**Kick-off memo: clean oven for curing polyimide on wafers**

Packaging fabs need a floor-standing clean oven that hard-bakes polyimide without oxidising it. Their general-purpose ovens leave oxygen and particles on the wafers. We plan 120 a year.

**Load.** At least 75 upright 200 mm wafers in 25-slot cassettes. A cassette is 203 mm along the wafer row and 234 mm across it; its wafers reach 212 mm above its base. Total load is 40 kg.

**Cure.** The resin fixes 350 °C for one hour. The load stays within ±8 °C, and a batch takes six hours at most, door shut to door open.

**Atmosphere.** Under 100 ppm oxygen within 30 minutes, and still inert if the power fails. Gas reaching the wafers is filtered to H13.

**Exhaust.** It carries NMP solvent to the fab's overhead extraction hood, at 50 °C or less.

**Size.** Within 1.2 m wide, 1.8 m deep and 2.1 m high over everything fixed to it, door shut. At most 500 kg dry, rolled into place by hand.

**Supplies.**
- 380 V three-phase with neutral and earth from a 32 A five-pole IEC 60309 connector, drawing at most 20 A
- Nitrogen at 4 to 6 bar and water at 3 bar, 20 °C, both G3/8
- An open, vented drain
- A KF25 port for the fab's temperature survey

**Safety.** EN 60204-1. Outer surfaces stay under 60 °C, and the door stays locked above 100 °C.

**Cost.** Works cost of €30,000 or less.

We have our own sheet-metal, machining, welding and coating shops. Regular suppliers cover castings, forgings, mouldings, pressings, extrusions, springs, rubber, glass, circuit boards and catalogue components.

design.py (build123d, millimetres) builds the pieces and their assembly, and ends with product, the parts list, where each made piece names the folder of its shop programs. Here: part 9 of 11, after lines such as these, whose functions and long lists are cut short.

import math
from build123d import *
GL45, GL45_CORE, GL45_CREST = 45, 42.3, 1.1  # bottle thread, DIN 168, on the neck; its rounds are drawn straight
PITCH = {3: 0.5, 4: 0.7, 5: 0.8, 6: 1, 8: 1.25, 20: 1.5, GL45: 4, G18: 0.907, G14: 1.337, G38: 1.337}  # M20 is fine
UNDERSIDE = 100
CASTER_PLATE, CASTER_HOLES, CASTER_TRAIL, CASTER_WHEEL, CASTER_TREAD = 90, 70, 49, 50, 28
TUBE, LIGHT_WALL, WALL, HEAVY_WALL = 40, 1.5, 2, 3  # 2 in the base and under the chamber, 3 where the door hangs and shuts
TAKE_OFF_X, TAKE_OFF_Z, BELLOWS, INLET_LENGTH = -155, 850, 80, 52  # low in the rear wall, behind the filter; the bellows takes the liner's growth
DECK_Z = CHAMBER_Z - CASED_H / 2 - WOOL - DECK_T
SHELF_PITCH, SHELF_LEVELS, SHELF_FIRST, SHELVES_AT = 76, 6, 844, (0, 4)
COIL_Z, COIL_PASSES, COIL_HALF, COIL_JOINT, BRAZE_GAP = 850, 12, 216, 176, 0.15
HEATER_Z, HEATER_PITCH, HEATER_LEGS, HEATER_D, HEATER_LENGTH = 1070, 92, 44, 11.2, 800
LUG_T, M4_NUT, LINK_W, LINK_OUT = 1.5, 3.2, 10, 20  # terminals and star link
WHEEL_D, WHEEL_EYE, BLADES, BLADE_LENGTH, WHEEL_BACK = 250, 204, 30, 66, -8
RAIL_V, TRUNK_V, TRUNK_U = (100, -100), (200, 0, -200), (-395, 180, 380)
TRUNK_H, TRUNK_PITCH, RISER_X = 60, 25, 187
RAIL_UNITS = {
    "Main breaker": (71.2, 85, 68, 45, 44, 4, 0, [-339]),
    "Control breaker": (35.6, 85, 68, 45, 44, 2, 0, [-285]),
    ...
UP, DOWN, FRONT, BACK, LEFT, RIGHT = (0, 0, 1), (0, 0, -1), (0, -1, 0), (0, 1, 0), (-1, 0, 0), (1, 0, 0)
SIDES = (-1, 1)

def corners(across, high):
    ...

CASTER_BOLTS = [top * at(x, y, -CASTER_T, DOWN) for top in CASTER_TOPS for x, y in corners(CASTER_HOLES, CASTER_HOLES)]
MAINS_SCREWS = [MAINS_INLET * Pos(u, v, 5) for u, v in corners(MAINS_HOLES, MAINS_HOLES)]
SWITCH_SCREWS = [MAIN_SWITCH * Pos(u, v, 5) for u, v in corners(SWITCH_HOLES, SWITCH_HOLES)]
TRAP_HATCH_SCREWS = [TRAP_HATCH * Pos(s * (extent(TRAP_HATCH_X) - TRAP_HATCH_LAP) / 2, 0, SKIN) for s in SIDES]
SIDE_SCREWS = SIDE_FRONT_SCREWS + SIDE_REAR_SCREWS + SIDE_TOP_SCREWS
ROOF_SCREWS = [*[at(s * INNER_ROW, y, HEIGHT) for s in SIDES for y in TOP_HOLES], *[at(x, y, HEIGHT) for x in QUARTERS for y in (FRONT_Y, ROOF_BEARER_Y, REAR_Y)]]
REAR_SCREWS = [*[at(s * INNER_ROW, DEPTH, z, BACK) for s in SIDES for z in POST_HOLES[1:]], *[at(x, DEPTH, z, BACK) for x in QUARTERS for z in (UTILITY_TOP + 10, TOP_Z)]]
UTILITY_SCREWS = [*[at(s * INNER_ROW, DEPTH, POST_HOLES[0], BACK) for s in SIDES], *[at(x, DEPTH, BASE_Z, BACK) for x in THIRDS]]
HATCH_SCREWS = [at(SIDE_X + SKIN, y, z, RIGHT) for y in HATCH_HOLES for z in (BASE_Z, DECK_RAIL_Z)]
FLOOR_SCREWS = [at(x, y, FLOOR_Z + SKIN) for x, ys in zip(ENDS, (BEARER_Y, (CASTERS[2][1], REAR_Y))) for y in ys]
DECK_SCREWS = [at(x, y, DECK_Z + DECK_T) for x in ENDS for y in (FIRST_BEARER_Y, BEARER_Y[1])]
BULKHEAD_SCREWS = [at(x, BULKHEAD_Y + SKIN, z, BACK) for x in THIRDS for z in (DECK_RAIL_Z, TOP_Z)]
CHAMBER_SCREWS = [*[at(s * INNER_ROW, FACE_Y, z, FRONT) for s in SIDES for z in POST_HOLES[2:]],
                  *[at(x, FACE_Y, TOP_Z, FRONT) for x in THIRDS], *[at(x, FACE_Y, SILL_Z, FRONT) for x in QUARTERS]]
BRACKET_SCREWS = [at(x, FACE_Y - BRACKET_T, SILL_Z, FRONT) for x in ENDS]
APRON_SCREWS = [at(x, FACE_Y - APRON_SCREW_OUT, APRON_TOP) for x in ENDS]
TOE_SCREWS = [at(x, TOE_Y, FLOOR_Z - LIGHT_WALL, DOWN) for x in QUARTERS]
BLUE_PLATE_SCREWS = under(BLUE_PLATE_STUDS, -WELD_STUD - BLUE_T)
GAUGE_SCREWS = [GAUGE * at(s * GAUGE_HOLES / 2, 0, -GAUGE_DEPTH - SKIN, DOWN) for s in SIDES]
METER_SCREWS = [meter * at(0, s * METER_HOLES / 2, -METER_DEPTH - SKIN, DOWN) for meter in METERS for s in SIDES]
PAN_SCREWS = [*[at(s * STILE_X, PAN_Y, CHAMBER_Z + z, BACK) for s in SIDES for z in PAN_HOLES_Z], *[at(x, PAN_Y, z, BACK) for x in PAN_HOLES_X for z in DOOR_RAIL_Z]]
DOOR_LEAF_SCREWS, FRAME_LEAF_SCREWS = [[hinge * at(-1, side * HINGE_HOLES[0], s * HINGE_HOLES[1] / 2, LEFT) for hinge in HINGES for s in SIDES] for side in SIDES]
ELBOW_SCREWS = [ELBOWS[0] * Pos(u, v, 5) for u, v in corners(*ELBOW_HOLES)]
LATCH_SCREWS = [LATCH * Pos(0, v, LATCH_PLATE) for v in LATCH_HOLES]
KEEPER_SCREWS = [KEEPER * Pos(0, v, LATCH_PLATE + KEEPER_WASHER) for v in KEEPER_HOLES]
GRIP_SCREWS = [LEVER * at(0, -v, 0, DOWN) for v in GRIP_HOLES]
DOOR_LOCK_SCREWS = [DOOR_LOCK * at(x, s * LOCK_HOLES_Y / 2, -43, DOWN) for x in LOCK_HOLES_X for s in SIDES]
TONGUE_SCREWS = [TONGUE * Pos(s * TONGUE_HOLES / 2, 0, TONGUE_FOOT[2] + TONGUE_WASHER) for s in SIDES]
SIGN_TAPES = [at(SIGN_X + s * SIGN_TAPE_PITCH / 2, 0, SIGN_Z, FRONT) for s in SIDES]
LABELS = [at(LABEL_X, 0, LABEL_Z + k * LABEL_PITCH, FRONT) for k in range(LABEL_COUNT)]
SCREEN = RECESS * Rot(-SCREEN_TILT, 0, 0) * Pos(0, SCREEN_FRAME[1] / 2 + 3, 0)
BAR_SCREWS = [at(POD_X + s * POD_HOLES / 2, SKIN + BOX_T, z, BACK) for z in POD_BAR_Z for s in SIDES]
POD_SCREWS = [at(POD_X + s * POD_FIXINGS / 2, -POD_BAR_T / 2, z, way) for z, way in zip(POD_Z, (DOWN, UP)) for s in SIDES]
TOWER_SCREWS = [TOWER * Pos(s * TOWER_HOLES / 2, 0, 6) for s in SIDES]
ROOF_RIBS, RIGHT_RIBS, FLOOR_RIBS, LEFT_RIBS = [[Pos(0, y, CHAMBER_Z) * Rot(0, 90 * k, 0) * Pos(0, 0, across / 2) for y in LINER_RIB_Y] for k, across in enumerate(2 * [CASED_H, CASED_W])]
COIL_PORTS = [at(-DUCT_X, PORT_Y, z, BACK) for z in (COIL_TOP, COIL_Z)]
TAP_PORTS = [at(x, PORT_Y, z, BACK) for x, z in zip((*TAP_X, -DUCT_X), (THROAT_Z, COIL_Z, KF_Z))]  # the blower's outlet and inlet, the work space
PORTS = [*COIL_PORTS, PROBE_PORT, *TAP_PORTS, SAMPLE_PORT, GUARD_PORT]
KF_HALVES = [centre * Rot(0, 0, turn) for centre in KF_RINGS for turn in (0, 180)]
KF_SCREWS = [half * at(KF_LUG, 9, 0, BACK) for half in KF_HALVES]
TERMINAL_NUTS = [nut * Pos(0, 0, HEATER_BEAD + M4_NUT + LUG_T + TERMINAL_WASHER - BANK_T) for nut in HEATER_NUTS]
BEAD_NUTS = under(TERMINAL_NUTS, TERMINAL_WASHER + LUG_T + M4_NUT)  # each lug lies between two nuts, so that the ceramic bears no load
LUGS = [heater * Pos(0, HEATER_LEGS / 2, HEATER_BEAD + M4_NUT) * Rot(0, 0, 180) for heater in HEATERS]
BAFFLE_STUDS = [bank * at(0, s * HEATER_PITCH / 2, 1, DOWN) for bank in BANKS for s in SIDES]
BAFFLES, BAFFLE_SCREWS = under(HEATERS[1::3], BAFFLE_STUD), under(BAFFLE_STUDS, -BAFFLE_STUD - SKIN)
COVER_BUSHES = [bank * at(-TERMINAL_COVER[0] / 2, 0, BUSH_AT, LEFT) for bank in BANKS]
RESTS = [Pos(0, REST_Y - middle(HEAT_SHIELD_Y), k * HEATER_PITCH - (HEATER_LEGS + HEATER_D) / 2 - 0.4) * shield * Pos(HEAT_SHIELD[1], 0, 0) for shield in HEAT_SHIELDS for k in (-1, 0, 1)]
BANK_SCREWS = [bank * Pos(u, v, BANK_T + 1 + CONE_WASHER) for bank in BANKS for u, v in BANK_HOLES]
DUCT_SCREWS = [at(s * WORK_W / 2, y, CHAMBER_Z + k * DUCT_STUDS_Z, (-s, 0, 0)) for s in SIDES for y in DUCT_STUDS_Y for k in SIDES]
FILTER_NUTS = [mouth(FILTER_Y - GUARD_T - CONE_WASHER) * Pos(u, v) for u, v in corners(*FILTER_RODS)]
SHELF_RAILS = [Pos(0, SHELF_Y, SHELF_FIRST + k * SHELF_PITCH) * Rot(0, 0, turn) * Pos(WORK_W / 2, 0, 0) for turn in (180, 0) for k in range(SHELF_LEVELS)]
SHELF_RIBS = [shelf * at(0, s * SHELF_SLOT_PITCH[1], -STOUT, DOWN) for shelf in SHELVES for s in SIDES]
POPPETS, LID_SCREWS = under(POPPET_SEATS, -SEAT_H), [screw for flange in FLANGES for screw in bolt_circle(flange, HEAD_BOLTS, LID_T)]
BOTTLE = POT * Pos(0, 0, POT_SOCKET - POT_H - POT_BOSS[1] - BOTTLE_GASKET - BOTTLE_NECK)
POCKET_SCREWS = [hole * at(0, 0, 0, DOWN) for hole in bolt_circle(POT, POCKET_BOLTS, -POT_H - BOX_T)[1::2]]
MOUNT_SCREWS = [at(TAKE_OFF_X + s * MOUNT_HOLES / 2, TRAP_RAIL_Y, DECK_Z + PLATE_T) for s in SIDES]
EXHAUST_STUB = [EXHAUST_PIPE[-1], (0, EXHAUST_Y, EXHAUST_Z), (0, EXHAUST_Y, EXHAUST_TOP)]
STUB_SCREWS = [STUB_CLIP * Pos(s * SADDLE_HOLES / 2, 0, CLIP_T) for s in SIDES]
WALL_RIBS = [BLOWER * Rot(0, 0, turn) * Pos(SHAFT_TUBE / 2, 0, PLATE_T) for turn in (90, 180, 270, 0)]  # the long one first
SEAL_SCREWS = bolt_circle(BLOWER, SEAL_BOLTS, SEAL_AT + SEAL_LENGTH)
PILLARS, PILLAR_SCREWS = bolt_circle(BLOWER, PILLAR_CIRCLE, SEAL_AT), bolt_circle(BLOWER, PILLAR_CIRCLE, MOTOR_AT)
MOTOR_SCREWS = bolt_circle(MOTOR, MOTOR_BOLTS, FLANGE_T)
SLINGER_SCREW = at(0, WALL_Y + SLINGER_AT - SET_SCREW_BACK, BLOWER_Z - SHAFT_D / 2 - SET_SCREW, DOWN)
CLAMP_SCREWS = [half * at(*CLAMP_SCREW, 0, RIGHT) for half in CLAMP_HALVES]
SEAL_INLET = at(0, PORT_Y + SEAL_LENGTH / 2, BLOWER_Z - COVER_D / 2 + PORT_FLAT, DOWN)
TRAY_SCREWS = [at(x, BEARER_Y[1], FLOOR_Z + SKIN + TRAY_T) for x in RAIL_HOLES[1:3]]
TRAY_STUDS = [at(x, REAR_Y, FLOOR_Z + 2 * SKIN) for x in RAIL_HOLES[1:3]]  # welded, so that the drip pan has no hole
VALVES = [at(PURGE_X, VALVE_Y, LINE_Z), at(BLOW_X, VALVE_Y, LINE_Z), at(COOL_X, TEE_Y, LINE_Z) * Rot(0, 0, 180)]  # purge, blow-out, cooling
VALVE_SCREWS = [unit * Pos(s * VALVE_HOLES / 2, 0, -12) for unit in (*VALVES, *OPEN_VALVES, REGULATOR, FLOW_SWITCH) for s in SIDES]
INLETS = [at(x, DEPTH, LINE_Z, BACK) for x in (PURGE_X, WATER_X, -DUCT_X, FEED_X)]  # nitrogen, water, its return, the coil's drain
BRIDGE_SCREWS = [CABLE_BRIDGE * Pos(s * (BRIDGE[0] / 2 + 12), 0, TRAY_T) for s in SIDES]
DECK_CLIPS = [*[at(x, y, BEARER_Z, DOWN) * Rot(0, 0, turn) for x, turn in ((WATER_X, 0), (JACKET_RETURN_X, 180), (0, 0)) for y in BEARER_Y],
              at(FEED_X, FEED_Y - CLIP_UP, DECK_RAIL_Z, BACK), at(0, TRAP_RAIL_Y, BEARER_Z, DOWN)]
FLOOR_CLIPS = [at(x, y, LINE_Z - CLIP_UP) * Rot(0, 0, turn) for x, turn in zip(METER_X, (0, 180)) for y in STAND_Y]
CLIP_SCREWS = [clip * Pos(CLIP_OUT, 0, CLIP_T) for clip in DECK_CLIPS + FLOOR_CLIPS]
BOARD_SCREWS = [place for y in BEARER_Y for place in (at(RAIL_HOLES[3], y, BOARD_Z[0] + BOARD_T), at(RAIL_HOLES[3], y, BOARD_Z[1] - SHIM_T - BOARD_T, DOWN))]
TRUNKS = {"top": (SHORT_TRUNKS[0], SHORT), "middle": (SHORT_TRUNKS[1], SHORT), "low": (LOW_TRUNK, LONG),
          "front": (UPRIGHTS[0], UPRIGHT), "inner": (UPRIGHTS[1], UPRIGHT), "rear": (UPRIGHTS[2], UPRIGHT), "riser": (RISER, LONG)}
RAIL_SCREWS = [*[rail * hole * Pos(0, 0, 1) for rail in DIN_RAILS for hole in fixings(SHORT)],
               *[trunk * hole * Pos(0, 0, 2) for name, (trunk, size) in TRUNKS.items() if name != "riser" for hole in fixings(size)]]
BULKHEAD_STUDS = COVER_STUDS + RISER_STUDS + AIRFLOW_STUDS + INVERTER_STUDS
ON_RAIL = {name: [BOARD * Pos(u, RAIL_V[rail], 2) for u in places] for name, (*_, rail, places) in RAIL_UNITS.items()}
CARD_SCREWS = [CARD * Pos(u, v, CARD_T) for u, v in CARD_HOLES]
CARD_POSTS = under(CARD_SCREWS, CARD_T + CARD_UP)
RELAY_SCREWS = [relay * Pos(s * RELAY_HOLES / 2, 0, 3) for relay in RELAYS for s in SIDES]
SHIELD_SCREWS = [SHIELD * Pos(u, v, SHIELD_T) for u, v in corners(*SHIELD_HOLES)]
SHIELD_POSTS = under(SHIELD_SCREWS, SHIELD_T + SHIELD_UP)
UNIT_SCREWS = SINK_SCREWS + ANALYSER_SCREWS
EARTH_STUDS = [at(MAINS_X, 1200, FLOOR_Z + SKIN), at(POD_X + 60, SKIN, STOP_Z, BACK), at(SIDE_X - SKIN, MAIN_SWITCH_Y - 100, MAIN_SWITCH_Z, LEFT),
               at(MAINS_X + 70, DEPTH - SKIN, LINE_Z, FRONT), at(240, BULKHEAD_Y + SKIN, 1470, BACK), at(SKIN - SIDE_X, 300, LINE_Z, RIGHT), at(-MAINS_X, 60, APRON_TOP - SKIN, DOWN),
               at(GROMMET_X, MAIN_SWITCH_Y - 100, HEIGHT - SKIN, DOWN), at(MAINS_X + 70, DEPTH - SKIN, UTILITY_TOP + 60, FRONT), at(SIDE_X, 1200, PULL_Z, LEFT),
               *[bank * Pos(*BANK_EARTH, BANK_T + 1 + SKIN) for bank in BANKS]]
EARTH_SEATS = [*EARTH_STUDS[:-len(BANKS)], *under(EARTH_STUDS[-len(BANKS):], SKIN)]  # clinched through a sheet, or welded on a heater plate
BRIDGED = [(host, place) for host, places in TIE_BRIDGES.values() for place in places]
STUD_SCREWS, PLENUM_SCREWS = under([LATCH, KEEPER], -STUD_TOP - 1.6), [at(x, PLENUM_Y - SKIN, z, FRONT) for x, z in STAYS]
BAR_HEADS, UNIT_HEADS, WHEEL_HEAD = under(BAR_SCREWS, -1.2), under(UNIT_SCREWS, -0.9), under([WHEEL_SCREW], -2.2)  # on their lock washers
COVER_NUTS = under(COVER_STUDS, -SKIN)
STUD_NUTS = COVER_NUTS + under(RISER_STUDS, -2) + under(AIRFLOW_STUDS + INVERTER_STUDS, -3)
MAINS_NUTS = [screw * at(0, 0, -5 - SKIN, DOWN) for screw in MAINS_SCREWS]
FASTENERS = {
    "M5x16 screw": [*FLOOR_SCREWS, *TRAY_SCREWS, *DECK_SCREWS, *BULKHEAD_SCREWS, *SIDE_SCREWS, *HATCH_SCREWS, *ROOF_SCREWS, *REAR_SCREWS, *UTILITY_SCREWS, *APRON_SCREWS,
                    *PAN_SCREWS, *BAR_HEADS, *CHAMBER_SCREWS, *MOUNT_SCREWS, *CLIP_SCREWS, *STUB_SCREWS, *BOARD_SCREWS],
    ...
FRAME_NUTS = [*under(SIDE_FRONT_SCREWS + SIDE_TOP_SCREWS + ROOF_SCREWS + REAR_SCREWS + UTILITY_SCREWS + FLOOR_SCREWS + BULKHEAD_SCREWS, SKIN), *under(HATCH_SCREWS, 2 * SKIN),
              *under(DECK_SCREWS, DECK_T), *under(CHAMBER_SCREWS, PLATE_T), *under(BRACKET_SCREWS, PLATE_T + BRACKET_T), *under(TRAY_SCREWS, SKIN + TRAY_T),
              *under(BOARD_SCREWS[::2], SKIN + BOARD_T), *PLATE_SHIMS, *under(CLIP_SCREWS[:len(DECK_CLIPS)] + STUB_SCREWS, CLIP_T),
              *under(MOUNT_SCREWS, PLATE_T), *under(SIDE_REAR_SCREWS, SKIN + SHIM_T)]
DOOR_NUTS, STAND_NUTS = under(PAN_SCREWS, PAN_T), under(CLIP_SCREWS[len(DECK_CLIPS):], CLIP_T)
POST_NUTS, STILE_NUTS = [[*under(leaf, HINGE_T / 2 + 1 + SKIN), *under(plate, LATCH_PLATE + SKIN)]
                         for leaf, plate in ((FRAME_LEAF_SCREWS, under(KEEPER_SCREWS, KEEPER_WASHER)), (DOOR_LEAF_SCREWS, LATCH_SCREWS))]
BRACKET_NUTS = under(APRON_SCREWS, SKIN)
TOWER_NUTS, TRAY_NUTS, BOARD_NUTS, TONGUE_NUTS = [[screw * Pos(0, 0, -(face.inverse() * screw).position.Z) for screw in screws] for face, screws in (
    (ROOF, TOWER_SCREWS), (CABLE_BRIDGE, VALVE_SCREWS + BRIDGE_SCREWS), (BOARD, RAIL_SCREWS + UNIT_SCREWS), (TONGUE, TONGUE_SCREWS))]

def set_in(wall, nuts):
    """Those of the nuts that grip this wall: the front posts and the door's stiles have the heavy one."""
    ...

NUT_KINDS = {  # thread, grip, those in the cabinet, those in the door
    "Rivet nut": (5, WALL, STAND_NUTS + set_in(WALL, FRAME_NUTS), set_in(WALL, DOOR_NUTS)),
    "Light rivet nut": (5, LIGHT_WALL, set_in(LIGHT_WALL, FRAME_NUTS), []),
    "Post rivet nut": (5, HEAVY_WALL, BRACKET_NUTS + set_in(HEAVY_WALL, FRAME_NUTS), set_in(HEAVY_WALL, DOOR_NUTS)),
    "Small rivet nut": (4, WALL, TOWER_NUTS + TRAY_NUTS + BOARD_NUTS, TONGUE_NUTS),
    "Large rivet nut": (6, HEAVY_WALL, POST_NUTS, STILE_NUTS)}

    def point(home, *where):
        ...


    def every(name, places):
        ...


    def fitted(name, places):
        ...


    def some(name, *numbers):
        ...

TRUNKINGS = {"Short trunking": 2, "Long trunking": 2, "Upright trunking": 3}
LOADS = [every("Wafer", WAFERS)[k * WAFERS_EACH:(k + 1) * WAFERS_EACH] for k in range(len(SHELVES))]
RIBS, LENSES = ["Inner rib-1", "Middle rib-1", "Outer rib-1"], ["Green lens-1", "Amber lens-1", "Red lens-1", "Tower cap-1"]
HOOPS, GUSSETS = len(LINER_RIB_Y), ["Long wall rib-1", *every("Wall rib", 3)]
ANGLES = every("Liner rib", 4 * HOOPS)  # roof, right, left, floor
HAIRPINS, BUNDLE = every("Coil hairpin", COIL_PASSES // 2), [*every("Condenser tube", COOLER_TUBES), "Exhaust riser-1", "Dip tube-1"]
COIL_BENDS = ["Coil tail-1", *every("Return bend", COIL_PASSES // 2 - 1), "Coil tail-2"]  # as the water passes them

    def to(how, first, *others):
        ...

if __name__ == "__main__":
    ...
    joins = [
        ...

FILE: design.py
        *[[f"Probe grommet-{k}", f"Terminal cover-{k}", "snap"] for k in (1, 2)], *[[f"Earth stud-{10 + k}", f"Heater plate-{k}", "weld"] for k in (1, 2)],
        *to("glue", "Drip pan-1", "Leak sensor-1"), *to("weld", "Drip pan-1", *every("Tray stud", 2)),
        *[[f"{name} lid-{k + 1}", f"{name}-{k + 1}", "snap"] for name, count in TRUNKINGS.items() for k in range(count)],
        *[[f"Pipe clip-{k}", pipe, "clamp"] for k, pipe in enumerate((
            *2 * ["Jacket feed pipe-1"], *2 * ["Jacket drain pipe-1"], *2 * ["Gas feed pipe-1"], "Coil feed pipe-1", "Gas feed pipe-1", *2 * ["Meter pipe-1"], *2 * ["Meter pipe-2"]), 1)],
        *to("weld", "Door skin-1", "Hinge stile-1", "Latch stile-1", *every("Door rail", 2)),
        *to("glue", "Door skin-1", *every("Sign tape", SIGN_TAPES), *every("Warning label", LABELS)), *to("glue", "Status sign-1", *every("Sign tape", SIGN_TAPES)),
        *[join for rail in every("Door rail", 2) for join in to("weld", rail, "Hinge stile-1", "Latch stile-1")],
        *to("weld", "Door pan-1", "Door plug-1", *RIBS), *to("glue", "Door pan-1", "Inner door seal-1", "Outer door seal-1"),  # silicone adhesive
        *to("glue", "Touch panel-1", "Touch screen-1"), *to("clamp", "Touch panel-1", *every("Panel clip", 4)),
        *[join for k in (1, 2) for join in (*to("glue", f"Flowmeter block-{k}", f"Flowmeter frame-{k}"), *to("glue", f"Flowmeter knob-{k}", f"Knob cap-{k}"))],
        *to("weld", "Pod-1", "Screen tray-1", *every("Screen cheek", 2)), *to("weld", "Screen tray-1", *every("Screen cheek", 2)),
        *[join for k in (1, 2) for join in (*to("press", f"Frame leaf-{k}", f"Hinge pin-{k}"), *to("press", f"Door leaf-{k}", *some("Hinge bush", 2 * k - 1, 2 * k)))],
        *to("weld", "Latch base-1", "Latch stud-1", "Stop pin-1"), *to("weld", "Keeper plate-1", "Latch stud-2"), *to("press", "Latch base-1", "Lock peg-1"), *to("press", "Latch lever-1", "Lever bush-1"),
        # The chamber is TIG welded gas-tight from the insulation side.
        # Its ribs are stitch welded, and the studs inside it are welded from within
        *to("weld", "Liner floor-1", "Liner roof-1", "Front plate-1", "Rear wall-1", "Saddle-1", *some("Duct stud", 1, 3, 5, 7)),
        *to("weld", "Liner roof-1", "Front plate-1", "Rear wall-1", *some("Duct stud", 2, 4, 6, 8)), *to("weld", "Front plate-1", "Seal jacket-1"),
        *to("weld", "Rear wall-1", *every("Port sleeve", PORTS), "Mapping tube-1", "Mapping tube-2", "Pressure lance-1", *every("Heater neck", 4), "Shaft tube-1", *every("Scroll stud", 4)),
        *[join for k in (1, 2) for join in (*to("weld", f"Heater flange-{k}", *some("Heater neck", 2 * k - 1, 2 * k)), *to("weld", *some("Heater neck", 2 * k - 1, 2 * k)))],
        *to("weld", "Blower flange-1", "Shaft tube-1", *GUSSETS), *to("weld", "Mapping tube-2", "Mapping port-2"),
        *to("weld", "Liner roof-1", *ANGLES[:-HOOPS]), *to("weld", "Liner floor-1", *ANGLES[HOOPS:]), *to("weld", "Rear wall-1", *GUSSETS), *to("weld", "Shaft tube-1", *GUSSETS),
        *to("weld", "Cross rib-1", "Rear wall-1", "Wall rib-3"), *to("weld", "Cross rib-2", "Rear wall-1", "Wall rib-1"),
        *to("weld", "Liner roof-1", *every("Duct strip", 2), "Plenum strip-1", *every("Duct stop", 2)), *to("weld", "Liner floor-1", *every("Duct stop", 2)),
        *[[f"Baffle stud-{k + 1}", f"Heater plate-{k // 2 + 1}", "weld"] for k in range(len(BAFFLE_STUDS))],
        *to("braze", "Fin block-1", *HAIRPINS[COIL_PASSES // 4:], *every("Coil cheek", 2)), *to("braze", "Fin block-2", *HAIRPINS[:COIL_PASSES // 4], *every("Coil cheek", 2)),
        # Orbital butt welds: no fitting or braze holds water in the chamber, or over the electrics.
        *[[HAIRPINS[k // 2], COIL_BENDS[(k + 1) // 2], "weld"] for k in range(COIL_PASSES)], *to("weld", "Seal jacket-1", "Jacket feed pipe-1", "Jacket drain pipe-1"),
        # Condenser
        *[join for plate in ("Sump plate-1", "Tube plate-1") for join in to("weld", plate, *BUNDLE, "Condenser shell-1")],
        *to("weld", "Condenser shell-1", "Condenser mount-1", *some("Short link", 1, 2)), *to("weld", "Exhaust pot-1", "Head flange-3"), *to("weld", "Bottle pocket-1", "Level bracket-1"),
        *to("weld", "Header collar-1", "Tube plate-1", "Condenser inlet-1", "Head flange-2"), *to("weld", "Seat plate-1", *every("Poppet seat", 2), "Drain socket-1"),
        *to("weld", "Head collar-1", "Seat plate-1", "Head flange-1", "Exhaust pipe-1"), *to("glue", "Level bracket-1", "Level sensor-1"),
        *to("clamp", "Exhaust stub-1", "Stub clip-1", "Exhaust coupling-1"), *to("clamp", "Exhaust pipe-1", "Exhaust coupling-1"),
        *to("clamp", "Mapping port-2", *some("KF clamp", 3, 4)), *to("clamp", "Exhaust bellows-1", *some("KF clamp", 3, 4, 5, 6)), *to("clamp", "Condenser inlet-1", *some("KF clamp", 5, 6)),
        *to("weld", "Mapping tube-1", "Mapping port-1"), *to("clamp", "Mapping port-1", *every("KF clamp", 2)), *to("clamp", "KF blank-1", *every("KF clamp", 2)),
        *to("weld", "Inlet plate-1", "Inlet ring-1", "Scroll-1", "Scroll hood-1"), *to("weld", "Hood top-1", "Inlet plate-1", "Scroll-1", "Scroll hood-1"),
        *to("weld", "Scroll flange-1", "Scroll-1", "Scroll hood-1", "Hood top-1"), *to("weld", "Throat flange-1", *every("Throat", 2)),
        *to("glue", "Scroll flange-1", "Scroll gasket-1"), *to("glue", "Throat flange-1", "Throat gasket-1"),  # ceramic adhesive
        *to("weld", "Plenum-1", "Filter seat-1", *every("Throat", 2)), *to("weld", "Filter seat-1", *every("Filter rod", 4)),  # no gas passes the filter along the rods' threads
        *to("weld", "Filter seat-1", *every("Filter runner", 2)), *to("glue", "Filter frame-1", "Filter pack-1", "Filter gasket-1"),  # ceramic adhesive
        *[[f"Shelf rail-{k + 1}", f"Duct wall-{k // SHELF_LEVELS + 1}", "weld"] for k in range(len(SHELF_RAILS))],  # spot welds
        *[[f"Heater rest-{k + 1}", f"Heat shield-{k // 3 + 1}", "weld"] for k in range(len(RESTS))], *[[f"{kind} shield-{k}", f"Duct wall-{k}", "weld"] for kind in ("Heat", "Liner") for k in (1, 2)],
        *[[f"Shelf rib-{k + 1}", f"Shelf-{k // 2 + 1}", "weld"] for k in range(len(SHELF_RIBS))],
        *to("weld", "Wheel disc-1", "Wheel hub-1", *every("Wheel blade", BLADES)), *to("weld", "Wheel ring-1", *every("Wheel blade", BLADES)),
        *to("clamp", "Blower shaft-1", *every("Shaft clamp", 2), "Motor shaft-1"),
        *to("rests", "Deck-1", "Floor wool-1", "Heel wool-1"), *to("rests", "Floor wool-1", *every("Side wool", 2)), *to("rests", "Heel wool-1", "Rear wool-1"),
        *to("rests", "Liner roof-1", "Left roof wool-1", "Right roof wool-1", "Throat wool-1"), *to("rests", "Roof-1", "Stub collar-1"),
        *[["Filter frame-1", runner, "rests"] for runner in every("Filter runner", 2)],  # and the guard clamps it on its seat
        *[join for k in (1, 2) for join in (*to("rests", f"Shelf-{k}", f"Cassette-{k}"), *to("rests", f"Cassette-{k}", *LOADS[k - 1]))],
        # Thread lock
        *to("glue", "Cooling disc-1", "Set screw-1"), *to("glue", "Lock key-1", "Lock screw-1"),
        *[[screw, f"Latch stud-{k}", "glue"] for k, screw in enumerate(fitted("M6x10 screw", STUD_SCREWS), 1)], *[[f"Caster bolt-{k + 1}", f"Caster pad-{k // 4 + 1}", "glue"] for k in range(len(CASTER_BOLTS))],
        # Ferrules grip the tubes; each joint opens at its nut, which is drawn as one with the fitting. Those on the coil's tails are graphite and slide off
        *[[pipe, fitting, "crimp"] for pipe, *fittings in (
            ("Gas filter-1", "Inlet fitting-1", "Regulator-1"), ("Link pipe-2", "Regulator-1", "Cross-1"), ("Link pipe-1", "Cross-1", "Valve body-1"),
            ("Branch pipe-1", "Cross-1", "Open valve body-1"), ("Meter pipe-1", "Valve body-1", "Flowmeter block-1"), ("Meter pipe-2", "Open valve body-1", "Flowmeter block-2"),
            ("Link pipe-4", "Flowmeter block-1", "Tee-2"), ("Branch pipe-2", "Flowmeter block-2", "Tee-2"), ("Gas feed pipe-1", "Tee-2", "Gas flow switch-1"),
            ("Gas hose-1", "Gas flow switch-1", "Gas elbow-1"), ("Gas stem-1", "Gas elbow-1"),
            ("Branch pipe-3", "Cross-1", "Valve body-2"), ("Blow out pipe-1", "Valve body-2", "Gas check valve-1"), ("Short link-4", "Gas check valve-1", "Tee-1"),
            ("Water strainer-1", "Inlet fitting-2", "Open valve body-2"), ("Link pipe-3", "Open valve body-2", "Tee-3"), ("Condenser feed pipe-1", "Tee-3", "Flow restrictor-1"),
            ("Short link-1", "Flow restrictor-1"), ("Short link-2", "Union-1"), ("Jacket feed pipe-1", "Union-1"), ("Jacket drain pipe-1", "Flow switch-1"),
            ("Short link-3", "Flow switch-1", "Check valve-1"), ("Return pipe-1", "Check valve-1", "Inlet fitting-3"), ("Water turn pipe-1", "Tee-3", "Valve body-3"),
            ("Coil elbow pipe-1", "Valve body-3", "Coil restrictor-1"), ("Short link-5", "Coil restrictor-1", "Tee-1"), ("Coil feed pipe-1", "Tee-1", "Union-2"),
            ("Coil tail-1", "Union-2", "Tube connector-1"), ("Coil tail-2", "Tube connector-2", "Union-3"),
            ("Coil drain pipe-1", "Union-3", "Inlet fitting-4")) for fitting in fittings],
        *[[unit, f"DIN rail-{RAIL_UNITS[name][6] + 1}", "snap"] for name, places in ON_RAIL.items() for unit in every(name, places)],
    ]

    REARWARD = [0, 450, 0]  # out of the rear bay

    def put(names, way=None, travel=60, **more):
        return {"put": [names] if isinstance(names, str) else names, **({"from": list(way), "travel": travel} if way else {}), **more}

    def group(name, *steps):
        return {"group": name, "steps": list(steps)}

    def driven(name, places, travel=30, then=None, first=1):
        """Each goes in along its own axis: one step for each way. then is the move that leads out of the machine."""
        ways = {}
        for copy, place in zip(fitted(name, places) if name in FASTENERS else some(name, *range(first, first + len(places))), places):
            ways.setdefault(tuple(round(v, 4) + 0 for v in Plane(place).z_dir), []).append(copy)
        return [put(names, path=[[travel * v for v in way], then]) if then else put(names, way, travel) for way, names in ways.items()]

    def bridged(*hosts):
        return [put(f"Tie bridge-{k}", Plane(place).z_dir, 20) for k, (host, place) in enumerate(BRIDGED, 1) if host in hosts]

    def earthed(k, travel=100):
        """The second nut is run on loosely, and comes off again for the ring terminal."""
        way = Plane(EARTH_STUDS[k - 1]).z_dir
        return [put(f"Earth stud-{k}", -way if EARTH_STUDS[k - 1] == EARTH_SEATS[k - 1] else way), *[put(name, way, travel) for name in (f"Earth washer-{k}", *some("Earth nut", 2 * k - 1, 2 * k))]]

    def kf_clamped(k, travel=40, then=None):
        return [*[put(f"KF clamp-{n + 1}", path=[point(Pos(Plane(KF_HALVES[n]).y_dir * travel)), *[then] * bool(then)]) for n in (2 * k, 2 * k + 1)],
                *driven("KF screw", KF_SCREWS[2 * k:2 * k + 2], travel, then, 2 * k + 1)]

    def valve_put(kind, k, way):
        return [put([f"{kind} {part}-{k}" for part in ("body", "coil", "plunger")], way), put(f"Valve nut-{k if kind == 'Valve' else len(VALVES) + k}", UP)]

    def door_nuts(name):
        *_, cabinet, door = NUT_KINDS[name]
        return driven(name, door, first=len(cabinet) + 1)

    order = [
        # Fins and hairpins go through the brazing furnace; the bends are welded on afterwards, and the coil is pressure-tested.
        group("coil", put("Coil cheek-1"), put(every("Fin block", 2), RIGHT), put("Coil cheek-2", RIGHT), put(HAIRPINS, RIGHT, 360), put(COIL_BENDS, LEFT)),
        group("head", put("Seat plate-1"), put(every("Poppet seat", 2), UP), put("Drain socket-1", DOWN), put("Head collar-1", UP, 80), put("Head flange-1", UP),
              put("Exhaust pipe-1", FRONT), put("Drain O-ring-1", DOWN)),
        # The pot's gutter is filled with 15 ml of clean solvent before it goes on.
        group("pot", put("Exhaust pot-1"), put("Head flange-3", UP), put("Lid O-ring-3", UP)),
        group("pocket", put("Bottle pocket-1"), put("Level bracket-1", BACK, 120), put("Level sensor-1", BACK, 120), put("Grommet-2", RIGHT)),
        group("condenser", put("Condenser shell-1"), put("Condenser mount-1", UP, 130), put(some("Short link", 1, 2), FRONT), put("Sump plate-1", DOWN), put("Tube plate-1", UP),
              put(BUNDLE, UP, 320), put("Header collar-1", UP, 120), put("Condenser inlet-1", FRONT), put("Head flange-2", UP), put("Lid O-ring-2", UP), put("@head", UP), put("@pot", DOWN),
              *[put(f"Lid screw-{k}", path=[[0, 0, 20], [screw.position.X - TAKE_OFF_X, 0, 0]]) for k, screw in enumerate(LID_SCREWS[4:], 5)],
              put(["Exhaust poppet-1", "Relief poppet-1", "Lid O-ring-1"], UP, 80), put("Exhaust lid-1", UP), *driven("Lid screw", LID_SCREWS[:4])),
        # Frame
        put("Base rail-1"), put(["Toe rail-1", *some("Cross rail", 1, 2, 3), "Edge rail-1"], UP), put("Base rail-2", RIGHT), put(every("Caster pad", 4), DOWN),
        put(["Hinge post-1", "Latch post-1", *every("Rear post", 2)], UP), put("Cross rail-4", FRONT), put("Cross rail-5", BACK), put("Deck rail-1", LEFT), put("Deck rail-2", RIGHT),
        put([*every("Deck bearer", 3), "Edge rail-2", "Trap rail-1"], UP), put("Head rail-1", UP), put(every("Top rail", 2), UP), put(["Roof bearer-1", *some("Edge rail", 3, 4)], UP),
        put("Kick strip-1", FRONT, 120), put("Lock pad-1", FRONT),
        *bridged("Cross rail-4", "Edge rail-2", "Deck bearer-2", "Top rail-2", "Rear post-2"), put("Head bush-1", DOWN),
        *driven("Rivet nut", set_in(WALL, FRAME_NUTS), first=len(STAND_NUTS) + 1), *driven("Post rivet nut", set_in(HEAVY_WALL, FRAME_NUTS), first=len(BRACKET_NUTS) + 1),
        *driven("Light rivet nut", set_in(LIGHT_WALL, FRAME_NUTS)), *driven("Large rivet nut", POST_NUTS), *driven("Small rivet nut", TOWER_NUTS),
        *[put([f"Caster {part}-{k}" for part in ("plate", "body", "thumbwheel", "foot", "wheel")], DOWN) for k in range(1, 5)],
        *[put(every("Caster bolt", CASTER_BOLTS)[k::4], path=[[0, 0, -13], [2 * x, 2 * y, 0], [0, 0, -UNDERSIDE]]) for k, (x, y) in enumerate(corners(CASTER_HOLES, CASTER_HOLES))],
        group("floor", put("Floor-1"), put([*every("Pipe stand", 2), "Drip pan-1"], UP), put(every("Tray stud", 2), UP), *driven("Rivet nut", STAND_NUTS), *earthed(1)),
        put("@floor", BACK, 1450), *driven("M5x16 screw", FLOOR_SCREWS, 80),
        group("tray", put("Valve tray-1"), *driven("Small rivet nut", TRAY_NUTS, first=len(TOWER_NUTS) + 1)),
        put("@tray", path=[[0, 0, 24], [0, 500, 0]]), *driven("M5x16 screw", TRAY_SCREWS, 60), *driven("Tray nut", TRAY_STUDS),
        put("Deck-1", path=[[0, 0, 20], [0, -1050, 0]]), *driven("M5x16 screw", DECK_SCREWS),
        put("Door lock-1", FRONT), *driven("Door lock screw", DOOR_LOCK_SCREWS, 53, [0, -200, 0]),
        # The chamber is welded and leak-tested bare, and insulated in the frame.
        group("chamber", put("Rear wall-1"), put([*every("Scroll stud", 4), "Pressure lance-1"], FRONT), put("Shaft tube-1", BACK), put("Blower flange-1", BACK),
              *[put(rib, Plane(place).x_dir) for rib, place in zip(GUSSETS, WALL_RIBS)],
              *[put(neck, BACK, 120) for neck in every("Heater neck", 4)], put([*every("Port sleeve", PORTS), "Mapping tube-1", "Mapping tube-2"], BACK, 120),
              put(["Mapping port-1", "Mapping port-2", *every("Heater flange", 2)], BACK), put(every("Cross rib", 2), UP, 700),
              group("liner roof", put("Liner roof-1"), put(every("Duct strip", 2), DOWN, 330), put("Plenum strip-1", DOWN, 330)),
              put("Liner floor-1", FRONT), put("@liner roof", UP), *driven("Duct stud", DUCT_SCREWS), put(every("Duct stop", 2), FRONT, 80), put("Saddle-1", DOWN),
              *driven("Liner rib", ROOF_RIBS + RIGHT_RIBS + LEFT_RIBS + FLOOR_RIBS),
              group("front", put("Front plate-1"), put("Seal jacket-1", BACK)), put("@front", FRONT, 150)),
        put("@chamber", FRONT, 1100), *driven("M5x16 screw", CHAMBER_SCREWS),
        put("Jacket feed pipe-1", path=[[0, 0, -150], [-500, 0, 0]]), put("Jacket drain pipe-1", LEFT, 500), put("Rear wool-1", BACK, 160),
        group("bulkhead", put("Bulkhead-1"), put("Cartridge bracket-1", BACK), put("Grommet-1", BACK), put(every("Bulkhead stud", BULKHEAD_STUDS), FRONT),
              *bridged("Bulkhead-1"), *earthed(5)),
        put("@bulkhead", path=[[0, 52, 0], [0, 0, 1000]]), *driven("M5x16 screw", BULKHEAD_SCREWS),
        put("Exhaust stub-1", path=[[0, -45, 0], [-700, 0, 0]], turn={"at": list(EXHAUST_STUB[0]), "axis": list(BACK), "angle": 90}),
        put("Stub clip-1", DOWN, 50), *driven("M5x16 screw", STUB_SCREWS, 62, [-700, 0, 0]),
        put("Throat wool-1", in_place="wound"), put(["Floor wool-1", "Heel wool-1"], RIGHT, 900), put("Side wool-1", LEFT, 160), put("Side wool-2", RIGHT, 160),
        put("Left roof wool-1", LEFT, 480), put("Right roof wool-1", RIGHT, 480),
        # Blower
        *[group(f"seal disc {k}", put(f"Seal disc-{k}"), put(f"Spring seat-{k}", way)) for k, way in ((1, BACK), (2, FRONT))],
        put("Blower shaft-1", BACK, 250), put("@seal disc 1", BACK, 90), put(["Seal spring-1", "Cover O-ring-1"], BACK, 90), put("@seal disc 2", BACK, 90), put("Seal cover-1", BACK, 90),
        *driven("M5 lock washer", SEAL_SCREWS), *driven("Cover screw", SEAL_SCREWS, 50), put("Cooling disc-1", BACK),
        *driven("Port ring", [*PORTS, SEAL_INLET]), *driven("Tube connector", COIL_PORTS), put("Gas stem-1", DOWN, 30), *driven("Motor pillar", PILLARS),
        group("motor", put(["Motor housing-1", "Motor cowl-1", "Motor shaft-1"]), put("Motor plate-1", FRONT), *driven("Motor lock washer", MOTOR_SCREWS),
              *driven("Motor screw", MOTOR_SCREWS), put("Motor gland-1", RIGHT)),
        put("@motor", BACK, 500),
        *[put(f"Pillar {part}-{k}", path=[[0, 21, 0], [screw.position.X, 0, 0], [0, 400, 0]]) for k, screw in enumerate(PILLAR_SCREWS, 1) for part in ("lock washer", "screw")],

        *[put(f"Shaft clamp-{k}", path=[[s * 120, 0, 0], REARWARD]) for k, s in enumerate(SIDES, 1)], *driven("M6x16 screw", CLAMP_SCREWS, 130, REARWARD),
        *driven("Set screw", [SLINGER_SCREW], 120, REARWARD), put("Wheel key-1", path=[[0, 0, 10], [0, -1000, 0]]),
        group("wheel", put("Wheel disc-1"), put("Wheel hub-1", FRONT), put(every("Wheel blade", BLADES), FRONT), put("Wheel ring-1", FRONT)),
        put("@wheel", FRONT, 950), put("Wheel washer-1", FRONT, 900), put("Wheel lock washer-1", FRONT, 900), *driven("M6x16 screw", WHEEL_HEAD, 900),
        # Heaters, ports and bulkhead
        *[step for k in (0, 1) for step in (
            group(f"bank {k + 1}", put(f"Heater plate-{k + 1}"), *earthed(11 + k), put(some("Baffle stud", 2 * k + 1, 2 * k + 2), FRONT), put(every("Gland ring", 12)[6 * k:6 * k + 6], FRONT),
                  *[put([f"Heater-{n}", *some("Ceramic bead", 2 * n - 1, 2 * n), *some("Cold pin", 2 * n - 1, 2 * n)], FRONT, 120) for n in range(3 * k + 1, 3 * k + 4)],
                  put(every("Heater nut", 12)[6 * k:6 * k + 6], BACK),
                  put(f"Neck baffle-{k + 1}", (LEFT, RIGHT)[k]), put(fitted("M6x10 screw", BAFFLE_SCREWS[2 * k:2 * k + 2]), FRONT, HEATER_LENGTH), put(f"Limiter probe-{k + 1}", BACK, 450)),
            put(f"Heater gasket-{k + 1}", BACK), put(f"@bank {k + 1}", BACK, 1150))],
        *driven("Conical washer", BANK_SCREWS), *driven("M6x16 screw", BANK_SCREWS), put(fitted("M4 nut", BEAD_NUTS), BACK), put([*every("Star link", 2), *every("Ring lug", LUGS)], BACK),
        *[put(every(name, TERMINAL_NUTS), BACK) for name in ("Terminal washer", "Terminal nut")],
        put("Long trunking-2", path=[[0, 30, 0], [0, 0, 30], REARWARD]), put(["Airflow switch-1", "Inverter-1"], BACK, 400), put(["Hose tee-1", "Switch elbow-1"], BACK),
        *[put(nut, path=[[0, 90, 0], *[[0, 0, 15]] * (stud.position.Z < DECK_Z), REARWARD]) for nut, stud in zip(fitted("M4 nut", STUD_NUTS), STUD_NUTS) if stud not in COVER_NUTS],
        *[group(f"centring ring {k}", put(f"KF ring-{k}"), put(f"KF seal-{k}", BACK)) for k in (1, 2, 3)],
        put("@centring ring 1", BACK), put("KF blank-1", BACK), *kf_clamped(0), put("@centring ring 2", BACK), put("Exhaust bellows-1", BACK), *kf_clamped(1),
        put(["Hose nipple-1", *every("Tap elbow", TAP_PORTS), "Chamber pressure switch-1"], BACK),
        put("Carbon cartridge-1", path=[[0, 0, -100], REARWARD]), put("Fitting nut-2", UP, 40),
        # Ducts and filter
        group("scroll", put("Inlet plate-1"), put("Inlet ring-1", FRONT), put("Scroll-1", BACK, 100), put("Scroll hood-1", BACK, 100), put("Hood top-1", UP),
              put("Scroll flange-1", BACK), put("Scroll gasket-1", BACK)),
        put("@scroll", FRONT, 950), put(every("Plenum stud", 4), FRONT, 900), put("@coil", FRONT, 1150),
        group("plenum", put("Plenum-1"), put("Throat-1", BACK, 100), put("Throat-2", BACK, 100), put("Throat flange-1", BACK), put("Filter seat-1", FRONT),
              put([*every("Filter rod", 4), *every("Filter runner", 2)], FRONT), put("Throat gasket-1", BACK)),
        put("@plenum", FRONT, 900), put(fitted("M6x10 screw", PLENUM_SCREWS), FRONT, 800), put("Temperature probe-1", BACK, 340),
        *[step for k, way in enumerate((RIGHT, LEFT)) for step in (
            group(f"duct {k + 1}", put(f"Duct wall-{k + 1}"), put(every("Shelf rail", SHELF_RAILS)[k * SHELF_LEVELS:(k + 1) * SHELF_LEVELS], way),
                  put(f"Heat shield-{k + 1}", -Vector(way)), put(every("Heater rest", RESTS)[3 * k:3 * k + 3], -Vector(way)), put(f"Liner shield-{k + 1}", -Vector(way))),
            put(f"@duct {k + 1}", FRONT, 800))],
        *driven("M6x10 screw", DUCT_SCREWS), put(["Filter frame-1", "Filter pack-1", "Filter gasket-1"], FRONT, 750), put("Filter guard-1", FRONT, 600),
        *driven("Conical washer", FILTER_NUTS, 600, first=len(BANK_SCREWS) + 1), *driven("Filter nut", FILTER_NUTS, 600),
        # Pipes
        put(every("Union", 2), BACK),
        group("gas feed", put("Gas feed pipe-1"), put("Tee-2", FRONT), put("Branch pipe-2", RIGHT), put("Link pipe-4", FRONT),
              put("Gas flow switch-1", UP), put("Gas hose-1", UP), put("Gas elbow-1", FRONT)), put("@gas feed", path=[[0, 0, -80], [0, 1400, 0]]),
        group("gas line", put("Cross-1"), put("Branch pipe-1", RIGHT), put("Branch pipe-3", LEFT), put("Link pipe-1", FRONT), put("Link pipe-2", BACK), put("Regulator-1", BACK),
              put("Gas filter-1", BACK), *valve_put("Valve", 1, FRONT), *valve_put("Valve", 2, FRONT), *valve_put("Open valve", 1, FRONT)), put("@gas line", BACK, 450),
        group("water line", put("Water turn pipe-1"), put("Tee-3", BACK), *valve_put("Valve", 3, BACK), put("Link pipe-3", BACK), *valve_put("Open valve", 2, BACK),
              put("Coil elbow pipe-1", BACK), put("Coil restrictor-1", UP), put("Short link-5", UP), put("Tee-1", UP), put("Coil feed pipe-1", UP)),
        put("@water line", path=[[0, 30, 0], [0, 0, 160], [0, 450, 0]]), put("Water strainer-1", BACK, 150), put("Condenser feed pipe-1", path=[[0, 0, 50], [-600, 0, 0]]),
        group("return line", put("Flow switch-1"), put("Short link-3", BACK), put("Check valve-1", BACK), put("Return pipe-1", BACK)), put("@return line", BACK, 400),
        *driven("M4x12 screw", VALVE_SCREWS, 120),
        put("Cable bridge-1", path=[[0, -10, 0], [0, 0, 120], [-700, 0, 0]]), put("Leak sensor-1", UP, 120), *driven("M4x12 screw", BRIDGE_SCREWS, 120),
        put("Short link-4", FRONT), put("Gas check valve-1", FRONT), put("Blow out pipe-1", path=[[0, -25, 0], [700, 0, 0]]),
        put(every("Meter pipe", 2), FRONT, 1000), put("Pressure switch-1", LEFT, 30), put("Regulator gauge-1", RIGHT, 30),
        *driven("Pipe clip", DECK_CLIPS + FLOOR_CLIPS), *driven("M5x16 screw", CLIP_SCREWS),
        # Condenser
        put("Flow restrictor-1", BACK, 400), put("Exhaust coupling-1", path=[[0, 60, 0], [0, 0, -30], REARWARD]),
        put("@centring ring 3", BACK), put("@condenser", BACK, 400), *driven("M5x16 screw", MOUNT_SCREWS), *kf_clamped(2, 90, REARWARD),
        put("Union-3", BACK), put("Coil drain pipe-1", path=[[0, 20, 0], [25, 0, 0], [0, -30, 0], [0, 0, 1500]]),
        put("@pocket", path=[[0, 0, -17], [0, 200, 0]]), *driven("Pocket screw", POCKET_SCREWS, 110, [0, 200, 0]),
        put("Bottle gasket-1", path=[[0, 0, -20], [0, 200, 0]]), put("Trap bottle-1", path=[[0, 0, -20], [0, 200, 0]], lead=PITCH[GL45], at=point(BOTTLE)),
        # Electrical plate
        group("electrics", put("Electrical plate-1"), *bridged("Electrical plate-1"), *driven("Small rivet nut", BOARD_NUTS, first=len(TOWER_NUTS + TRAY_NUTS) + 1),
              put([*every("DIN rail", 2), *every("Short trunking", 2), "Long trunking-1"], RIGHT), put(every("Upright trunking", 3), RIGHT, 70),
              *driven("M4x12 screw", RAIL_SCREWS, 70), *[put(unit, RIGHT, 130) for name, places in ON_RAIL.items() for unit in every(name, places)],
              *driven("Board post", CARD_POSTS), put(every("Board nut", CARD_POSTS), LEFT), put("Interface board-1", RIGHT), *driven("Board screw", CARD_SCREWS),
              put(["Heat sink-1", "Oxygen analyser-1"], RIGHT), put(every("Solid state relay", 3), RIGHT), *driven("Unit lock washer", UNIT_SCREWS + RELAY_SCREWS),
              *driven("M4x12 screw", UNIT_HEADS), *driven("Relay screw", RELAY_SCREWS), *driven("Shield post", SHIELD_POSTS)),
        put("@electrics", RIGHT, 450), put(every("Plate shim", 2), RIGHT, 300), *driven("M5x16 screw", BOARD_SCREWS, 20),
        *[step for k in (1, 2) for step in (
            group(f"cover {k}", put(f"Terminal cover-{k}"), put(f"Cover bush-{k}", Plane(COVER_BUSHES[k - 1]).z_dir, 30), put(f"Probe grommet-{k}", BACK, 30)), put(f"@cover {k}", BACK, 90))],
        put(fitted("M4 nut", COVER_NUTS), BACK, 90), put("Relay shield-1", RIGHT), *driven("M4x8 screw", SHIELD_SCREWS),
        # Casing
        group("left side", put("Left panel-1"), *earthed(6)), put("@left side", LEFT),
        group("right side", put("Right panel-1"), *earthed(3)), put("@right side", RIGHT),
        put("Panel shim-1", RIGHT), put("Panel shim-2", LEFT), *driven("M5x16 screw", SIDE_SCREWS),
        put("Recessed pull-1", LEFT), put("Base elbow-1", LEFT), put("Conduit nut-1", RIGHT),
        put("Main switch-1", path=[[-80, 0, 0], [0, 400, 0]]), put(["Main switch plate-1", "Main switch knob-1"], RIGHT), *driven("M4x12 screw", SWITCH_SCREWS),
        group("utilities", put("Utility panel-1"), *earthed(4), put([*every("Inlet fitting", INLETS), "Vent fitting-1", "Mains inlet-1", "Network socket-1"], BACK, 80), *driven("M4x12 screw", MAINS_SCREWS),
              put([*every("Inlet nut", INLETS), "Fitting nut-1", "Socket nut-1", *fitted("M4 nut", MAINS_NUTS), "Mains gland-1"], FRONT, 80)),
        put("@utilities", BACK, 100), *driven("M5x16 screw", UTILITY_SCREWS), put(["Lockout valve body-1", "Lockout valve handle-1"], BACK),
        group("roof", put("Roof-1"), *earthed(8)), put("@roof", UP, 130), *driven("M5x16 screw", ROOF_SCREWS), put("Stub collar-1", UP, 130),
        put(["Tower foot-1", "Tower body-1", *LENSES], UP), *driven("M4x16 screw", TOWER_SCREWS, 20),
        put(every("Apron bracket", 2), FRONT), *driven("Post rivet nut", BRACKET_NUTS), *driven("Bracket screw", BRACKET_SCREWS),
        group("instruments", put("Instrument plate-1"), put([f"Gauge {part}-1" for part in ("case", "dial", "movement", "pointer", "glass")], FRONT, 80),
              *[put([*[f"Flowmeter {part}-{k}" for part in ("frame", "block", "knob", "float")], f"Knob cap-{k}"], FRONT, 80) for k in (1, 2)],
              put(["Gauge stirrup-1", *every("Meter stirrup", 2)], BACK, 80), *driven("M4x8 screw", GAUGE_SCREWS + METER_SCREWS)),
        group("apron", put("Apron-1"), put("Window reveal-1", BACK), put("Window reveal-2", BACK), put(every("Plate stud", 4), BACK), put(every("Clinch nut", 2), UP, 20), *earthed(7),
              put("@instruments", BACK, 130), *driven("Instrument screw", BLUE_PLATE_SCREWS)),
        put("@apron", FRONT, 120), *driven("M5x16 screw", APRON_SCREWS), *driven("Toe screw", TOE_SCREWS, 55),
        # Door
        group("pod", put("Screen tray-1"), put("Screen cheek-1", LEFT), put("Screen cheek-2", RIGHT), put("Pod-1", FRONT, 80),
              put(["Touch panel-1", "Touch screen-1"], Plane(SCREEN).z_dir), put(some("Panel clip", 1, 2), path=[[-5, 0, 0], [0, 90, 0]]),
              put(some("Panel clip", 3, 4), path=[[5, 0, 0], [0, 90, 0]]), put("Stop guard-1", FRONT),
              put(["Emergency stop body-1", "Emergency stop head-1"], FRONT), put("Emergency stop nut-1", BACK), put("Emergency stop contacts-1", BACK)),
        group("pan", put("Door pan-1"), put("Door plug-1", BACK), put(RIBS, BACK, 80), put(["Inner door seal-1", "Outer door seal-1"], BACK, 80),
              *door_nuts("Small rivet nut"), put("Door lock tongue-1", BACK), *driven("Tongue washer", TONGUE_SCREWS), *driven("M4x16 screw", TONGUE_SCREWS), put("Plug wool-1", FRONT, 80)),
        group("door", put("Hinge stile-1"), *bridged("Hinge stile-1"), put(every("Door rail", 2), BACK), put("Latch stile-1", RIGHT), *door_nuts("Large rivet nut"),
              put("Door skin-1", FRONT, 100), *door_nuts("Rivet nut"), *door_nuts("Post rivet nut"), put("Stile bush-1", RIGHT),
              *earthed(2), group("back box", put("Back box-1"), put("Box bush-1", DOWN)), put("@back box", BACK, 100), put(every("Pod bar", 2), FRONT),
              *driven("M5 lock washer", BAR_SCREWS), *driven("M5x16 screw", BAR_HEADS), put("Door elbow-1", LEFT), *driven("M4x12 screw", ELBOW_SCREWS),
              put("Door wool-1", BACK, 100), put("@pan", BACK), *driven("M5x16 screw", PAN_SCREWS), put("@pod", FRONT), *driven("M4x12 screw", POD_SCREWS)),
        *[step for k in (1, 2) for step in (
            group(f"hinge {k}", put(f"Door leaf-{k}"), put(f"Hinge bush-{2 * k - 1}", DOWN), put(f"Hinge bush-{2 * k}", UP), put(f"Frame leaf-{k}", BACK), put(f"Hinge pin-{k}", UP, 120)),
            put(f"@hinge {k}", LEFT))],
        *driven("M6x25 screw", FRAME_LEAF_SCREWS),
        *[step for k in (1, 2) for step in (
            group(f"load {k}", put(f"Shelf-{k}"), put(some("Shelf rib", 2 * k - 1, 2 * k), DOWN), put(f"Cassette-{k}", UP), put(LOADS[k - 1], UP, 220)), put(f"@load {k}", FRONT, 620))],
        put("@door", FRONT, 150), *driven("M6x25 screw", DOOR_LEAF_SCREWS),
        group("pivot", put("Latch base-1"), put("Latch stud-1", RIGHT), put("Stop pin-1", RIGHT), put("Lock peg-1", RIGHT)), put("@pivot", RIGHT),
        group("keeper", put("Keeper plate-1"), put("Latch stud-2", RIGHT)), put("@keeper", RIGHT), *driven("Latch screw", LATCH_SCREWS),
        *driven("Keeper lock washer", KEEPER_SCREWS), *driven("M6x25 screw", KEEPER_SCREWS), put("Keeper roller-1", RIGHT),
        group("lever", put("Latch lever-1"), put(["Lever bush-1", "Latch grip-1"], RIGHT), *driven("Grip screw", GRIP_SCREWS), put(["Lock barrel-1", "Lock key-1"], RIGHT),
              put("Lock nut-1", LEFT), put("Lock tongue-1", LEFT), put("Lock screw-1", LEFT)),
        put("@lever", RIGHT), put(every("Stud washer", 2), RIGHT), put(fitted("M6x10 screw", STUD_SCREWS), RIGHT),
        # Covers
        # The trunking is shut when the last wire lies in it.
        put([*every("Short trunking lid", 2), "Long trunking lid-1"], RIGHT), put(every("Upright trunking lid", 3), RIGHT), put("Long trunking lid-2", path=[[0, 30, 0], [0, 0, 30], REARWARD]),
        group("rear", put("Rear panel-1"), put(some("Clinch nut", 3, 4), FRONT), *earthed(9), put(["Cabinet fan-1", "Fan impeller-1"], BACK, 100)), put("@rear", BACK, 100), *driven("M5x16 screw", REAR_SCREWS),
        put("Trap hatch-1", BACK), *driven("M6x10 screw", TRAP_HATCH_SCREWS),
        group("hatch", put("Service hatch-1"), *earthed(10)), put("@hatch", RIGHT), *driven("M5x16 screw", HATCH_SCREWS), put("Recessed pull-2", RIGHT),
        put(every("Sign tape", SIGN_TAPES), FRONT), put(["Status sign-1", "Status disc-1"], FRONT), put(every("Warning label", LABELS), FRONT),
    ]

    # Supplies
    #   380 V three-phase with neutral and earth, 15 A: mains inlet X0, 5G4 to the main switch Q0, 4 mm2 to the main breaker Q1 (C20, 30 mA) and on to Q2, F1 and F2.
    #   220 V, 1 A: control breaker F2 (C4), to the power supply G1 and, by terminal X11, the cabinet fan.
    #   24 V, 4.2 A of 5: G1, which limits its current, to the distribution blocks XP and XM. XM is earthed.
    #   Earth: from Q0 to the right panel and the earth terminals E1 to E3. From these each stud and each unit has a wire and a clamp of its own.
    #   The motor cable's screen is clamped all round, on the inverter's ear and in the gland.
    #   Frame, pod and instrument plate are earthed through their screws, the electrical plate through the feet of the earth terminals.
    # Loads
    #   Heaters, two stars of 3 x 1250 W, 11.4 A a phase: 16 A fuses F1, contactor K2, current monitor B2, solid state relays V1 to V3, 2.5 mm2 PTFE wire to each heater.
    #   Blower motor, 2.5 A: motor breaker Q2, contactor K1, terminal X12, 4G1.5 to the inverter, screened 4G1 to the motor; the analogue module A2 sets the speed.
    #   Purge, hold and cooling valves and the door lock's coil, 8 W each: controller A1, a relay of the interface board A3 (fused 2.5 A). The purge valve also lies behind K3.
    #   Blow-out valve, 8 W: A1, valve relay K4. It blows the coil dry for a minute after each cooling.
    #   Water valve, 8 W, open at rest: a break contact of K4, which the leak sensor holds open while the pan is dry. A leak closes it, and the valve shuts.
    #   Light tower: three outputs of A1, terminal X4, 4 x 0.5 mm2 through the bulkhead and the head rail.
    # Inputs
    #   Control probe and oxygen analyser: A2, screened. Water flow and leak, bottle level, nitrogen pressure and flow, chamber pressure, airflow: X5 to X9, A1.
    #   B2 tells A1 of a broken heater or a shorted relay.
    #   Emergency stop (X2) and door lock (X3), in series in each of two channels: safety relay K3, which drops both contactors.
    #   It is reset from the touch panel, through the mirror contacts of both contactors.
    #   The coil of K2 lies behind, in series: water flow switch, nitrogen flow switch, chamber pressure switch, the analyser's contact (under 1% oxygen),
    #   K3, the limiter B1 with a probe in each bank, a contact of K1 and the airflow switch.
    #   Touch panel (24 V from X1, RS-485 from A1), emergency stop and the door's earth wire run through the conduit.
    #   Recipes and logs: a patch lead from A1 to the network socket.
    # Hoses: the blower's outlet and the work space to the dial; the work space and the blower's inlet to the airflow switch; sample gas through the carbon and the analyser to its vent.

    # Units on the rails: name, copy, and the marks of its terminals from front to rear (tiers from the plate outward), above and below
    UNITS = {
        "Q1": ("Main breaker", 0, "1 3 5 N1", "2 4 6 N2"), "F2": ("Control breaker", 0, "1 3", "2 4"), "G1": ("Power supply", 0, "V+ V- OK", "L N PE"),
        "Q2": ("Motor breaker", 0, "1 3 5", "2 4 6"), "K1": ("Motor contactor", 0, "1 3 5 13 21 A1", "2 4 6 14 22 A2"),
        "F1": ("Heater fuses", 0, "1 3 5", "2 4 6"), "K2": ("Heater contactor", 0, "1 3 5 21 A1", "2 4 6 22 A2"),
        "B1": ("Temperature limiter", 0, "11 14 AL L+ M", "T1+ T1- T1S T2+ T2- T2S"), "B2": ("Current monitor", 0, "1 3 5 A1 A2", "2 4 6 11 14"),
        **{tag: ("Distribution block", k, "1 2 3 4 5 6 7 8 9", "10 11 12 13 14 15 16 17 18") for k, tag in enumerate(("XP", "XM"))},
        "A1": ("Controller", 0, "L+ M S+ SM " + " ".join(f"I{k}" for k in range(14)), "A B SG FE 1L " + " ".join(f"Q{k}" for k in range(14))),
        "A2": ("Analogue module", 0, "L+ M", "T+ T- TS AO AM AS I+ I- IS"), "K3": ("Safety relay", 0, "A1 A2 S11 S12 S21 S22 S34 Y32", "13 14 23 24 33 34 41 42"),
        "K4": ("Valve relay", 0, "IN1 IN2 M", "14 22 C"),
        **{f"{tag}{k + 1}": (name, k, "1 2 3 4", "1f 2f 3f 4f") for tag, name in (("X", "Rail terminal"), ("E", "Earth terminal")) for k in range(len(ON_RAIL[name]))}}
    DUCTS = {copy: (point(home, -length / 2, -wide / 2, 0), point(home, length / 2, wide / 2, TRUNK_H))
             for copy, (home, (length, wide, _)) in zip([*every("Short trunking", 2), "Long trunking-1", *every("Upright trunking", 3), "Long trunking-2"], TRUNKS.values())}
    (FORE, INNER, AFT), (HIGH, MID, LOW) = TRUNK_U, TRUNK_V

    def way_of(place, local=UP):
        return [round(v, 4) + 0 for v in (place * Pos(*local)).position - place.position]

    def end(on, by, place, out=UP, row=None, **more):
        return {"on": on, "by": by, "at": point(place), "out": way_of(place, out), **({"row": way_of(place, row)} if row else {}), **more}

    def clamps(on, out, by="ferrule", **pins):
        """Wires that go side by side into the terminals of one unit."""
        return {"on": on, "by": by, "at": [round(sum(axis) / len(pins), 3) for axis in zip(*pins.values())], "out": list(out), "pins": pins}

    def earth_ring(k, out):
        return {**end(f"Earth stud-{k}", "ring M4", EARTH_SEATS[k - 1] * Pos(0, 0, 1 + M4_NUT), row=UP), "out": list(out)}
